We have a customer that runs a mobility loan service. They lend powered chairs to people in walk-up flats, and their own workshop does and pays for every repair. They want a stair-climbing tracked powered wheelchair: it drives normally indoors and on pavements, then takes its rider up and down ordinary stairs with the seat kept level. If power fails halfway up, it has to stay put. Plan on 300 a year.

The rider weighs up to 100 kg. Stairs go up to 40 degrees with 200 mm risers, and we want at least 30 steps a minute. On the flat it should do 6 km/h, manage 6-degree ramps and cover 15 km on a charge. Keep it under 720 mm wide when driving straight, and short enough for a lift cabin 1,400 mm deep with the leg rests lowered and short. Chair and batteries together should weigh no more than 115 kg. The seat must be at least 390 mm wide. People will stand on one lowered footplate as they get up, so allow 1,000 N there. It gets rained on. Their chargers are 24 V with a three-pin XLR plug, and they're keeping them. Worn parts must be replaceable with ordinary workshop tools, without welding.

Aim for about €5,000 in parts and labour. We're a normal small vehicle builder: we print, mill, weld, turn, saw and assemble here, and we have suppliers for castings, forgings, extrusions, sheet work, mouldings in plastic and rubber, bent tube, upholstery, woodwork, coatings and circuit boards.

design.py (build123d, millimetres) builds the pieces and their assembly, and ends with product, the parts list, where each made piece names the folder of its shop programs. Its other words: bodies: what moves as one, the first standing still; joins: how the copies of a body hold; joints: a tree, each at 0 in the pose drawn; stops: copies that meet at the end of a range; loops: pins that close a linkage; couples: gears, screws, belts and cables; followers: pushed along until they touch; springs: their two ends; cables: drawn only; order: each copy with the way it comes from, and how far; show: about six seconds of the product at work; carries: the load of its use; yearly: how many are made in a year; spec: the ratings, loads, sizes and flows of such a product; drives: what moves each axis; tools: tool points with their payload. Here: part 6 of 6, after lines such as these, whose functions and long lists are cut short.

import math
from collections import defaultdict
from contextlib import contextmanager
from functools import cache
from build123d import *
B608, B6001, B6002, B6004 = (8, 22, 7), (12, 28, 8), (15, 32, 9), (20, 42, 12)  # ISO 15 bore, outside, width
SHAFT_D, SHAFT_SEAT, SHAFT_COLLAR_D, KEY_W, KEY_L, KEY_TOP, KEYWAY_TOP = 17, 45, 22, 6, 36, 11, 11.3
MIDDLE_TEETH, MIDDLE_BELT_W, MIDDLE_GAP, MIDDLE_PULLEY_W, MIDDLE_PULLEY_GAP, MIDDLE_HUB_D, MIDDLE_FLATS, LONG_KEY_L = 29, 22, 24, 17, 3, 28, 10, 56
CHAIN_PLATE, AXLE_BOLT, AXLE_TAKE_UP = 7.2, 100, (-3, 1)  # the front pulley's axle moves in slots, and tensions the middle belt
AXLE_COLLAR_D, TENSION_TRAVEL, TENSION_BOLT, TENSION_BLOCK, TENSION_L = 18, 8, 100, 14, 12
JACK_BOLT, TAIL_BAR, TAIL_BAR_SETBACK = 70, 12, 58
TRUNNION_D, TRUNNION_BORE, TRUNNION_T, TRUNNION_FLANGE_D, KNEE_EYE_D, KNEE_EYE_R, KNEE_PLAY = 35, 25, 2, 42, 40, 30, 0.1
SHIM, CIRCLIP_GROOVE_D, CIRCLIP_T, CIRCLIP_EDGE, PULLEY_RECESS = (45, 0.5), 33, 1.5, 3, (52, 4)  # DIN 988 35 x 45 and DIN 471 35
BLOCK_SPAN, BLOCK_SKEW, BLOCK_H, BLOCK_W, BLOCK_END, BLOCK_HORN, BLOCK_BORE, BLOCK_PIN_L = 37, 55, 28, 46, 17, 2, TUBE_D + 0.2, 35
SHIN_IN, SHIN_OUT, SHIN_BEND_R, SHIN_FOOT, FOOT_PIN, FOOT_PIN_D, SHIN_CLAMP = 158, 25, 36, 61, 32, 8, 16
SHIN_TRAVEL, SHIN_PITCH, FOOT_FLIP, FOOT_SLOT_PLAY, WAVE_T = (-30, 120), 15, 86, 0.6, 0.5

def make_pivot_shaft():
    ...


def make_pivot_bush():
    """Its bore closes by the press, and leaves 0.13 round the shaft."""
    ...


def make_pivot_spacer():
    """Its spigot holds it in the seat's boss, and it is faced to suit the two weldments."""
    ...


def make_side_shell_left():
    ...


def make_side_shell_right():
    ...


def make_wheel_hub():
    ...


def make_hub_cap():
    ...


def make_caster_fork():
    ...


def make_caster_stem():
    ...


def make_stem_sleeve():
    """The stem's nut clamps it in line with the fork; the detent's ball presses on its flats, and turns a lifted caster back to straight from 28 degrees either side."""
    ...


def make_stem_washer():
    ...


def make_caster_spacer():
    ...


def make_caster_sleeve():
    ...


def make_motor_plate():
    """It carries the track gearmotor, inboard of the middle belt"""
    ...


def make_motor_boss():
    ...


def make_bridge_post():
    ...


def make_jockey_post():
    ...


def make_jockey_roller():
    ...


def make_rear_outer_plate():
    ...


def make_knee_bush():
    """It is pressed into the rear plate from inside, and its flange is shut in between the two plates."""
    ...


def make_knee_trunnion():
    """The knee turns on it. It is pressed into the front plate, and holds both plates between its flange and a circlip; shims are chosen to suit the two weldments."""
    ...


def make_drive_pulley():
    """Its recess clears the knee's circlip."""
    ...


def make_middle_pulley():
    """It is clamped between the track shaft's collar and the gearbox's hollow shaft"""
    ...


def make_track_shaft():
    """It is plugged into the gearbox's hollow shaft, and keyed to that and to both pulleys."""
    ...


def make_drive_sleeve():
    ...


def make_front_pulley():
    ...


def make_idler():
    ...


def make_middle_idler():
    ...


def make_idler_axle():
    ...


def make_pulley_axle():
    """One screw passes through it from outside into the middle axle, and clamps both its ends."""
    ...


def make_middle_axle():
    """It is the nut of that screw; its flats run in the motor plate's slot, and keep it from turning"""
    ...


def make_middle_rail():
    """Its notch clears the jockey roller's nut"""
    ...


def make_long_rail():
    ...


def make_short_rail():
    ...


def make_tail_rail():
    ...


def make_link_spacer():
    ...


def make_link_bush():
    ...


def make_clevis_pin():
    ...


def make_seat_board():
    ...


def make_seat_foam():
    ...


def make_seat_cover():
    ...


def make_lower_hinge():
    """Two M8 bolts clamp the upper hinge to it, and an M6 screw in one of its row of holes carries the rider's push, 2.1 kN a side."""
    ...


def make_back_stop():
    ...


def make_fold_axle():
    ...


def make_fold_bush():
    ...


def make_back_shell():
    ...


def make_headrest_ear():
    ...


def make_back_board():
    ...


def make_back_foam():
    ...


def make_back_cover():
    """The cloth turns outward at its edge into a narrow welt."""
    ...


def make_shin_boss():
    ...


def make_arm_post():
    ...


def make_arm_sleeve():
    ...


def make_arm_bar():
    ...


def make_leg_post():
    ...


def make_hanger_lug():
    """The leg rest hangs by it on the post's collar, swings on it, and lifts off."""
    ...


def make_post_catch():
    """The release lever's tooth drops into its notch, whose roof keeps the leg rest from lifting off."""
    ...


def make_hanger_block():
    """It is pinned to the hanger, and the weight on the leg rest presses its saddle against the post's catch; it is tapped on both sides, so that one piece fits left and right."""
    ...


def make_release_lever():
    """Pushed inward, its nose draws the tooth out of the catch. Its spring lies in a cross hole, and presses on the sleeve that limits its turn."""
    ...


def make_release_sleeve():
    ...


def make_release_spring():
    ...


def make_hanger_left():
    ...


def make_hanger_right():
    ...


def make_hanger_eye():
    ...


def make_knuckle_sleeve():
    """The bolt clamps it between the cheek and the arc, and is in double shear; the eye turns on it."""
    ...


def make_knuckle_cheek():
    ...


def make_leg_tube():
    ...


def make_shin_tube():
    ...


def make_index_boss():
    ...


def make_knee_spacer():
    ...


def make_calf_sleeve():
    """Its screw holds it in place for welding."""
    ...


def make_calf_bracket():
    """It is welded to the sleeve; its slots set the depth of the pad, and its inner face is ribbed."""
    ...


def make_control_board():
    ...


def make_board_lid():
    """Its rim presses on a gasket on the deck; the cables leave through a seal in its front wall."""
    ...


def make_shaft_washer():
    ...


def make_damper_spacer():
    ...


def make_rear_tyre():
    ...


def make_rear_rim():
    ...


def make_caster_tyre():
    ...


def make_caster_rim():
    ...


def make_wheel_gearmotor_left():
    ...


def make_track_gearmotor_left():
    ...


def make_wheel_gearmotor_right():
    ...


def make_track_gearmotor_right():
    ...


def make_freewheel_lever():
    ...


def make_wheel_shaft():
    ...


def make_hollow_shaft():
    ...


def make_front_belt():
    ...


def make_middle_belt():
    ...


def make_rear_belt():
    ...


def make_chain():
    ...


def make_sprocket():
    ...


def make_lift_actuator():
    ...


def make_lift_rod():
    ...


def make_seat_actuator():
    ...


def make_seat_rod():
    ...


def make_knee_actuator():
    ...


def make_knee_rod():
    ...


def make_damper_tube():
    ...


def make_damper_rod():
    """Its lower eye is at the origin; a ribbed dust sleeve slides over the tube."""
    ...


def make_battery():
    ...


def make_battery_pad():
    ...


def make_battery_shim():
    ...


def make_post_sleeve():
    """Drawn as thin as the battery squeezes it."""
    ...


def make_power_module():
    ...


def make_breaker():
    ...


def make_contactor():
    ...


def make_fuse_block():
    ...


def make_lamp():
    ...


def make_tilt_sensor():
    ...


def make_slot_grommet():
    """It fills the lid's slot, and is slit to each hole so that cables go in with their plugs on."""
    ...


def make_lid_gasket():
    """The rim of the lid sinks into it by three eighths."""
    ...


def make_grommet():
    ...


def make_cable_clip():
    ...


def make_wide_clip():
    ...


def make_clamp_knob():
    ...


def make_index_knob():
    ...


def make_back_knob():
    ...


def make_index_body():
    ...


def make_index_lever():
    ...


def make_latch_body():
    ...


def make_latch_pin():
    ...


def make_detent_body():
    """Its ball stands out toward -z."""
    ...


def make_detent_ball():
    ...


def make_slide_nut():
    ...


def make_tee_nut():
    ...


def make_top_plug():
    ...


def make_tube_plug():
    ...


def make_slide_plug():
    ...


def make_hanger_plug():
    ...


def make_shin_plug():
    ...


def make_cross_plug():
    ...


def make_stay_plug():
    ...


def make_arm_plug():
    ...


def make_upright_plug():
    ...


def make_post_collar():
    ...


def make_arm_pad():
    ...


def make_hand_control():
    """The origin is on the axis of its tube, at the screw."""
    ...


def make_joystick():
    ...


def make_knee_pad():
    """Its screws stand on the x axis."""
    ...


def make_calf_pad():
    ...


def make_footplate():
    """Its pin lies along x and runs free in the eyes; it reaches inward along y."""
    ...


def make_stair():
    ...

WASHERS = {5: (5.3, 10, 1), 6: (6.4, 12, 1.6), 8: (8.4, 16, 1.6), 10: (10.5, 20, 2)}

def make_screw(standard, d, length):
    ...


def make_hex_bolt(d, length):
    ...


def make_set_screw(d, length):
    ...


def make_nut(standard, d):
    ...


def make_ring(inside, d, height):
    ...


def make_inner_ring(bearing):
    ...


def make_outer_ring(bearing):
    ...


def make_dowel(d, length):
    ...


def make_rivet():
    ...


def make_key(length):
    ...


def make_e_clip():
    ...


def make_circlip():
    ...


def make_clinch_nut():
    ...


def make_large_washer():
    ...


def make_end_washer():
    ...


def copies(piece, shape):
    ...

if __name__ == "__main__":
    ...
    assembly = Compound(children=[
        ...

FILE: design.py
        *copies("Post catch", make_post_catch()),  # Post catch
        *copies("Index boss", make_index_boss()),  # Index boss
        *copies("Shin boss", make_shin_boss()),  # Shin boss
        *copies("Calf sleeve", make_calf_sleeve()),  # Calf sleeve
        *copies("Calf bracket", make_calf_bracket()),  # Calf bracket
        *copies("Arm post", make_arm_post()),  # Arm post
        *copies("Arm bar", make_arm_bar()),  # Arm bar
        *copies("Leg post", make_leg_post()),  # Leg post
        *copies("Hanger left", make_hanger_left()),  # Hanger left
        *copies("Hanger right", make_hanger_right()),  # Hanger right
        *copies("Hanger eye", make_hanger_eye()),  # Hanger eye
        *copies("Knuckle cheek", make_knuckle_cheek()),  # Knuckle cheek
        *copies("Hanger lug", make_hanger_lug()),  # Hanger lug
        *copies("Leg tube", make_leg_tube()),  # Leg tube
        *copies("Shin tube", make_shin_tube()),  # Shin tube
        *copies("Track shaft", make_track_shaft()),  # Track shaft
        *copies("Pivot shaft", make_pivot_shaft()),  # Pivot shaft
        *copies("Knee trunnion", make_knee_trunnion()),  # Knee trunnion
        *copies("Caster stem", make_caster_stem()),  # Caster stem
        *copies("Stem sleeve", make_stem_sleeve()),  # Stem sleeve
        *copies("Stem washer", make_stem_washer()),  # Stem washer
        *copies("Caster spacer", make_caster_spacer()),  # Caster spacer
        *copies("Caster sleeve", make_caster_sleeve()),  # Caster sleeve
        *copies("Wheel hub", make_wheel_hub()),  # Wheel hub
        *copies("Idler axle", make_idler_axle()),  # Idler axle
        *copies("Pulley axle", make_pulley_axle()),  # Pulley axle
        *copies("Middle axle", make_middle_axle()),  # Middle axle
        *copies("Bridge post", make_bridge_post()),  # Bridge post
        *copies("Jockey post", make_jockey_post()),  # Jockey post
        *copies("Drive sleeve", make_drive_sleeve()),  # Drive sleeve
        *copies("Shaft washer", make_shaft_washer()),  # Shaft washer
        *copies("Clevis pin", make_clevis_pin()),  # Clevis pin
        *copies("Back stop", make_back_stop()),  # Back stop
        *copies("Fold axle", make_fold_axle()),  # Fold axle
        *copies("Damper spacer", make_damper_spacer()),  # Damper spacer
        *copies("Drive pulley", make_drive_pulley()),  # Drive pulley
        *copies("Front pulley", make_front_pulley()),  # Front pulley
        *copies("Middle pulley", make_middle_pulley()),  # Middle pulley
        *copies("Hub cap", make_hub_cap()),  # Hub cap
        *copies("Link spacer", make_link_spacer()),  # Link spacer
        *copies("Knee spacer", make_knee_spacer()),  # Knee spacer
        *copies("Hanger block", make_hanger_block()),  # Hanger block
        *copies("Release lever", make_release_lever()),  # Release lever
        *copies("Release sleeve", make_release_sleeve()),  # Release sleeve
        *copies("Release spring", make_release_spring()),  # Release spring
        *copies("Lower hinge", make_lower_hinge()),  # Lower hinge
        *copies("Rear outer plate", make_rear_outer_plate()),  # Rear outer plate

        *copies("Motor plate", make_motor_plate()),  # Motor plate
        *copies("Motor boss", make_motor_boss()),  # Motor boss
        *copies("Back shell", make_back_shell()),  # Back shell
        *copies("Back board", make_back_board()),  # Back board
        *copies("Headrest ear", make_headrest_ear()),  # Headrest ear
        *copies("Board lid", make_board_lid()),  # Board lid
        *copies("Caster fork", make_caster_fork()),  # Caster fork
        *copies("Pivot bush", make_pivot_bush()),  # Pivot bush
        *copies("Knee bush", make_knee_bush()),  # Knee bush
        *copies("Link bush", make_link_bush()),  # Link bush
        *copies("Fold bush", make_fold_bush()),  # Fold bush
        *copies("Arm sleeve", make_arm_sleeve()),  # Arm sleeve
        *copies("Knuckle sleeve", make_knuckle_sleeve()),  # Knuckle sleeve
        *copies("Idler", make_idler()),  # Idler
        *copies("Middle idler", make_middle_idler()),  # Middle idler
        *copies("Jockey roller", make_jockey_roller()),  # Jockey roller
        *copies("Pivot spacer", make_pivot_spacer()),  # Pivot spacer
        *copies("Long rail", make_long_rail()),  # Long rail
        *copies("Short rail", make_short_rail()),  # Short rail
        *copies("Tail rail", make_tail_rail()),  # Tail rail
        *copies("Middle rail", make_middle_rail()),  # Middle rail
        *copies("Side shell left", make_side_shell_left()),  # Side shell left
        *copies("Side shell right", make_side_shell_right()),  # Side shell right
        *copies("Seat board", make_seat_board()),  # Seat board
        *copies("Seat foam", make_seat_foam()),  # Seat foam
        *copies("Back foam", make_back_foam()),  # Back foam
        *copies("Seat cover", make_seat_cover()),  # Seat cover
        *copies("Back cover", make_back_cover()),  # Back cover
        *copies("Control board", make_control_board()),  # Control board
        *copies("Rear tyre", make_rear_tyre()),  # Rear tyre
        *copies("Rear rim", make_rear_rim()),  # Rear rim
        *copies("Caster tyre", make_caster_tyre()),  # Caster tyre
        *copies("Caster rim", make_caster_rim()),  # Caster rim
        *copies("Wheel gearmotor left", make_wheel_gearmotor_left()),  # Wheel gearmotor left
        *copies("Wheel gearmotor right", make_wheel_gearmotor_right()),  # Wheel gearmotor right
        *copies("Wheel shaft", make_wheel_shaft()),  # Wheel shaft
        *copies("Freewheel lever", make_freewheel_lever()),  # Freewheel lever
        *copies("Track gearmotor left", make_track_gearmotor_left()),  # Track gearmotor left
        *copies("Track gearmotor right", make_track_gearmotor_right()),  # Track gearmotor right
        *copies("Hollow shaft", make_hollow_shaft()),  # Hollow shaft
        *copies("Key", make_key(KEY_L)),  # Key
        *copies("Long key", make_key(LONG_KEY_L)),  # Long key
        *copies("Knee shim", make_ring(TRUNNION_D + 0.1, *SHIM)),  # Knee shim
        *copies("Circlip", make_circlip()),  # Circlip
        *copies("Front belt", make_front_belt()),  # Front belt
        *copies("Middle belt", make_middle_belt()),  # Middle belt
        *copies("Rear belt", make_rear_belt()),  # Rear belt
        *copies("Chain", make_chain()),  # Chain
        *copies("Sprocket", make_sprocket()),  # Sprocket
        *copies("Lift actuator", make_lift_actuator()),  # Lift actuator
        *copies("Lift actuator rod", make_lift_rod()),  # Lift actuator rod
        *copies("Seat actuator", make_seat_actuator()),  # Seat actuator
        *copies("Seat actuator rod", make_seat_rod()),  # Seat actuator rod
        *copies("Knee actuator", make_knee_actuator()),  # Knee actuator
        *copies("Knee actuator rod", make_knee_rod()),  # Knee actuator rod
        *copies("Damper tube", make_damper_tube()),  # Damper tube
        *copies("Damper rod", make_damper_rod()),  # Damper rod
        *copies("Battery", make_battery()),  # Battery
        *copies("Power module", make_power_module()),  # Power module
        *copies("Breaker", make_breaker()),  # Breaker
        *copies("Contactor", make_contactor()),  # Contactor
        *copies("Fuse block", make_fuse_block()),  # Fuse block
        *copies("Battery pad", make_battery_pad()),  # Battery pad
        *copies("Battery shim", make_battery_shim()),  # Battery shim
        *copies("Post sleeve", make_post_sleeve()),  # Post sleeve
        *copies("Lid gasket", make_lid_gasket()),  # Lid gasket
        *copies("Latch body", make_latch_body()),  # Latch body
        *copies("Latch pin", make_latch_pin()),  # Latch pin
        *copies("Detent body", make_detent_body()),  # Detent body
        *copies("Detent ball", make_detent_ball()),  # Detent ball
        *copies("Lamp", make_lamp()),  # Lamp
        *copies("Tilt sensor", make_tilt_sensor()),  # Tilt sensor
        *copies("Slot grommet", make_slot_grommet()),  # Slot grommet
        *copies("Grommet", make_grommet()),  # Grommet
        *copies("Cable clip", make_cable_clip()),  # Cable clip
        *copies("Wide clip", make_wide_clip()),  # Wide clip
        *copies("Hand control", make_hand_control()),  # Hand control
        *copies("Joystick", make_joystick()),  # Joystick
        *copies("Clamp knob", make_clamp_knob()),  # Clamp knob
        *copies("Index knob", make_index_knob()),  # Index knob
        *copies("Back knob", make_back_knob()),  # Back knob
        *copies("Index body", make_index_body()),  # Index body
        *copies("Index lever", make_index_lever()),  # Index lever
        *copies("Slide nut", make_slide_nut()),  # Slide nut
        *copies("Tee nut", make_tee_nut()),  # Tee nut
        *copies("Large washer", make_large_washer()),  # Large washer
        *copies("End washer", make_end_washer()),  # End washer
        *copies("Top plug", make_top_plug()),  # Top plug
        *copies("Tube plug", make_tube_plug()),  # Tube plug
        *copies("Slide plug", make_slide_plug()),  # Slide plug
        *copies("Cross plug", make_cross_plug()),  # Cross plug
        *copies("Hanger plug", make_hanger_plug()),  # Hanger plug
        *copies("Shin plug", make_shin_plug()),  # Shin plug
        *copies("Stay plug", make_stay_plug()),  # Stay plug
        *copies("Arm plug", make_arm_plug()),  # Arm plug
        *copies("Upright plug", make_upright_plug()),  # Upright plug
        *copies("Post collar", make_post_collar()),  # Post collar
        *copies("Arm pad", make_arm_pad()),  # Arm pad
        *copies("Knee pad", make_knee_pad()),  # Knee pad
        *copies("Calf pad", make_calf_pad()),  # Calf pad
        *copies("Footplate", make_footplate()),  # Footplate
        *copies("Stair", make_stair()),  # Stair
        *copies("Stand-off", make_ring(3, 4.2, 10)),  # Stand-off
        *copies("Outer ring 6004", make_outer_ring(B6004)),  # Outer ring 6004
        *copies("Inner ring 6004", make_inner_ring(B6004)),  # Inner ring 6004
        *copies("Lock nut M8", make_nut("ISO7040", 8)),  # Lock nut M8
        *copies("Button screw M8x70", make_screw("ISO7380", 8, 70)),  # Button screw M8x70
        *copies("Cap screw M6x20", make_screw("ISO4762", 6, 20)),  # Cap screw M6x20
        *copies("Lock nut M6", make_nut("ISO7040", 6)),  # Lock nut M6
        *copies("Outer ring 608", make_outer_ring(B608)),  # Outer ring 608
        *copies("Inner ring 608", make_inner_ring(B608)),  # Inner ring 608
        *copies("Button screw M8x80", make_screw("ISO7380", 8, 80)),  # Button screw M8x80
        *copies("Lock nut M10", make_nut("ISO7040", 10)),  # Lock nut M10
        *copies("Button screw M6x14", make_screw("ISO7380", 6, 14)),  # Button screw M6x14
        *copies("Button screw M6x16", make_screw("ISO7380", 6, 16)),  # Button screw M6x16
        *copies("Cap screw M6x14", make_screw("ISO4762", 6, 14)),  # Cap screw M6x14
        *copies("Washer M10", make_ring(*WASHERS[10])),  # Washer M10
        *copies("Button screw M5x12", make_screw("ISO7380", 5, 12)),  # Button screw M5x12
        *copies("Lock nut M5", make_nut("ISO7040", 5)),  # Lock nut M5
        *copies("Button screw M5x16", make_screw("ISO7380", 5, 16)),  # Button screw M5x16
        *copies("Pan screw M3x6", make_screw("ISO7045", 3, 6)),  # Pan screw M3x6
        *copies("Sealing washer", make_ring(*WASHERS[5])),  # Sealing washer
        *copies("Button screw M5x14", make_screw("ISO7380", 5, 14)),  # Button screw M5x14
        *copies("Button screw M6x30", make_screw("ISO7380", 6, 30)),  # Button screw M6x30
        *copies("Outer ring 6002", make_outer_ring(B6002)),  # Outer ring 6002
        *copies("Inner ring 6002", make_inner_ring(B6002)),  # Inner ring 6002
        *copies("Button screw M8x16", make_screw("ISO7380", 8, 16)),  # Button screw M8x16
        *copies("Cap screw M8x16", make_screw("ISO4762", 8, 16)),  # Cap screw M8x16
        *copies("Nut M6", make_nut("ISO4032", 6)),  # Nut M6
        *copies("Jack bolt", make_hex_bolt(6, JACK_BOLT)),  # Jack bolt
        *copies("Cap screw M6x75", make_screw("ISO4762", 6, 75)),  # Cap screw M6x75
        *copies("Tension bolt", make_hex_bolt(6, TENSION_BOLT)),  # Tension bolt
        *copies("Outer ring 6001", make_outer_ring(B6001)),  # Outer ring 6001
        *copies("Inner ring 6001", make_inner_ring(B6001)),  # Inner ring 6001
        *copies("Washer M8", make_ring(*WASHERS[8])),  # Washer M8
        *copies("Button screw M10x90", make_screw("ISO7380", 10, 90)),  # Button screw M10x90
        *copies("E-clip", make_e_clip()),  # E-clip
        *copies("Button screw M10x35", make_screw("ISO7380", 10, 35)),  # Button screw M10x35
        *copies("Cap screw M8x40", make_screw("ISO4762", 8, 40)),  # Cap screw M8x40
        *copies("Axle bolt", make_hex_bolt(8, AXLE_BOLT)),  # Axle bolt
        *copies("Cap screw M8x120", make_screw("ISO4762", 8, 120)),  # Cap screw M8x120
        *copies("Button screw M6x35", make_screw("ISO7380", 6, 35)),  # Button screw M6x35
        *copies("Button screw M8x20", make_screw("ISO7380", 8, 20)),  # Button screw M8x20
        *copies("Button screw M6x12", make_screw("ISO7380", 6, 12)),  # Button screw M6x12
        *copies("Thin nut M10", make_nut("ISO4035", 10)),  # Thin nut M10
        *copies("Button screw M8x25", make_screw("ISO7380", 8, 25)),  # Button screw M8x25
        *copies("Button screw M6x10", make_screw("ISO7380", 6, 10)),  # Button screw M6x10
        *copies("Clinch nut", make_clinch_nut()),  # Clinch nut
        *copies("Button screw M6x8", make_screw("ISO7380", 6, 8)),  # Button screw M6x8
        *copies("Rivet", make_rivet()),  # Rivet
        *copies("Washer M6", make_ring(*WASHERS[6])),  # Washer M6
        *copies("Stop pin", make_dowel(5, 18)),  # Stop pin
        *copies("Button screw M5x30", make_screw("ISO7380", 5, 30)),  # Button screw M5x30
        *copies("Button screw M8x45", make_screw("ISO7380", 8, 45)),  # Button screw M8x45
        *copies("Button screw M6x45", make_screw("ISO7380", 6, 45)),  # Button screw M6x45
        *copies("Button screw M5x5", make_screw("ISO7380", 5, 5)),  # Button screw M5x5
        *copies("Block pin", make_dowel(FOOT_PIN_D, BLOCK_PIN_L)),  # Block pin
        *copies("Wave washer", make_ring(*WASHERS[8][:2], WAVE_T)),  # Wave washer
        *copies("Footplate pin", make_dowel(8, 80)),  # Footplate pin
        *copies("Set screw", make_set_screw(8, 16)),  # Set screw
        *copies("Shell washer", make_ring(*WASHERS[6])),  # Shell washer
    ])
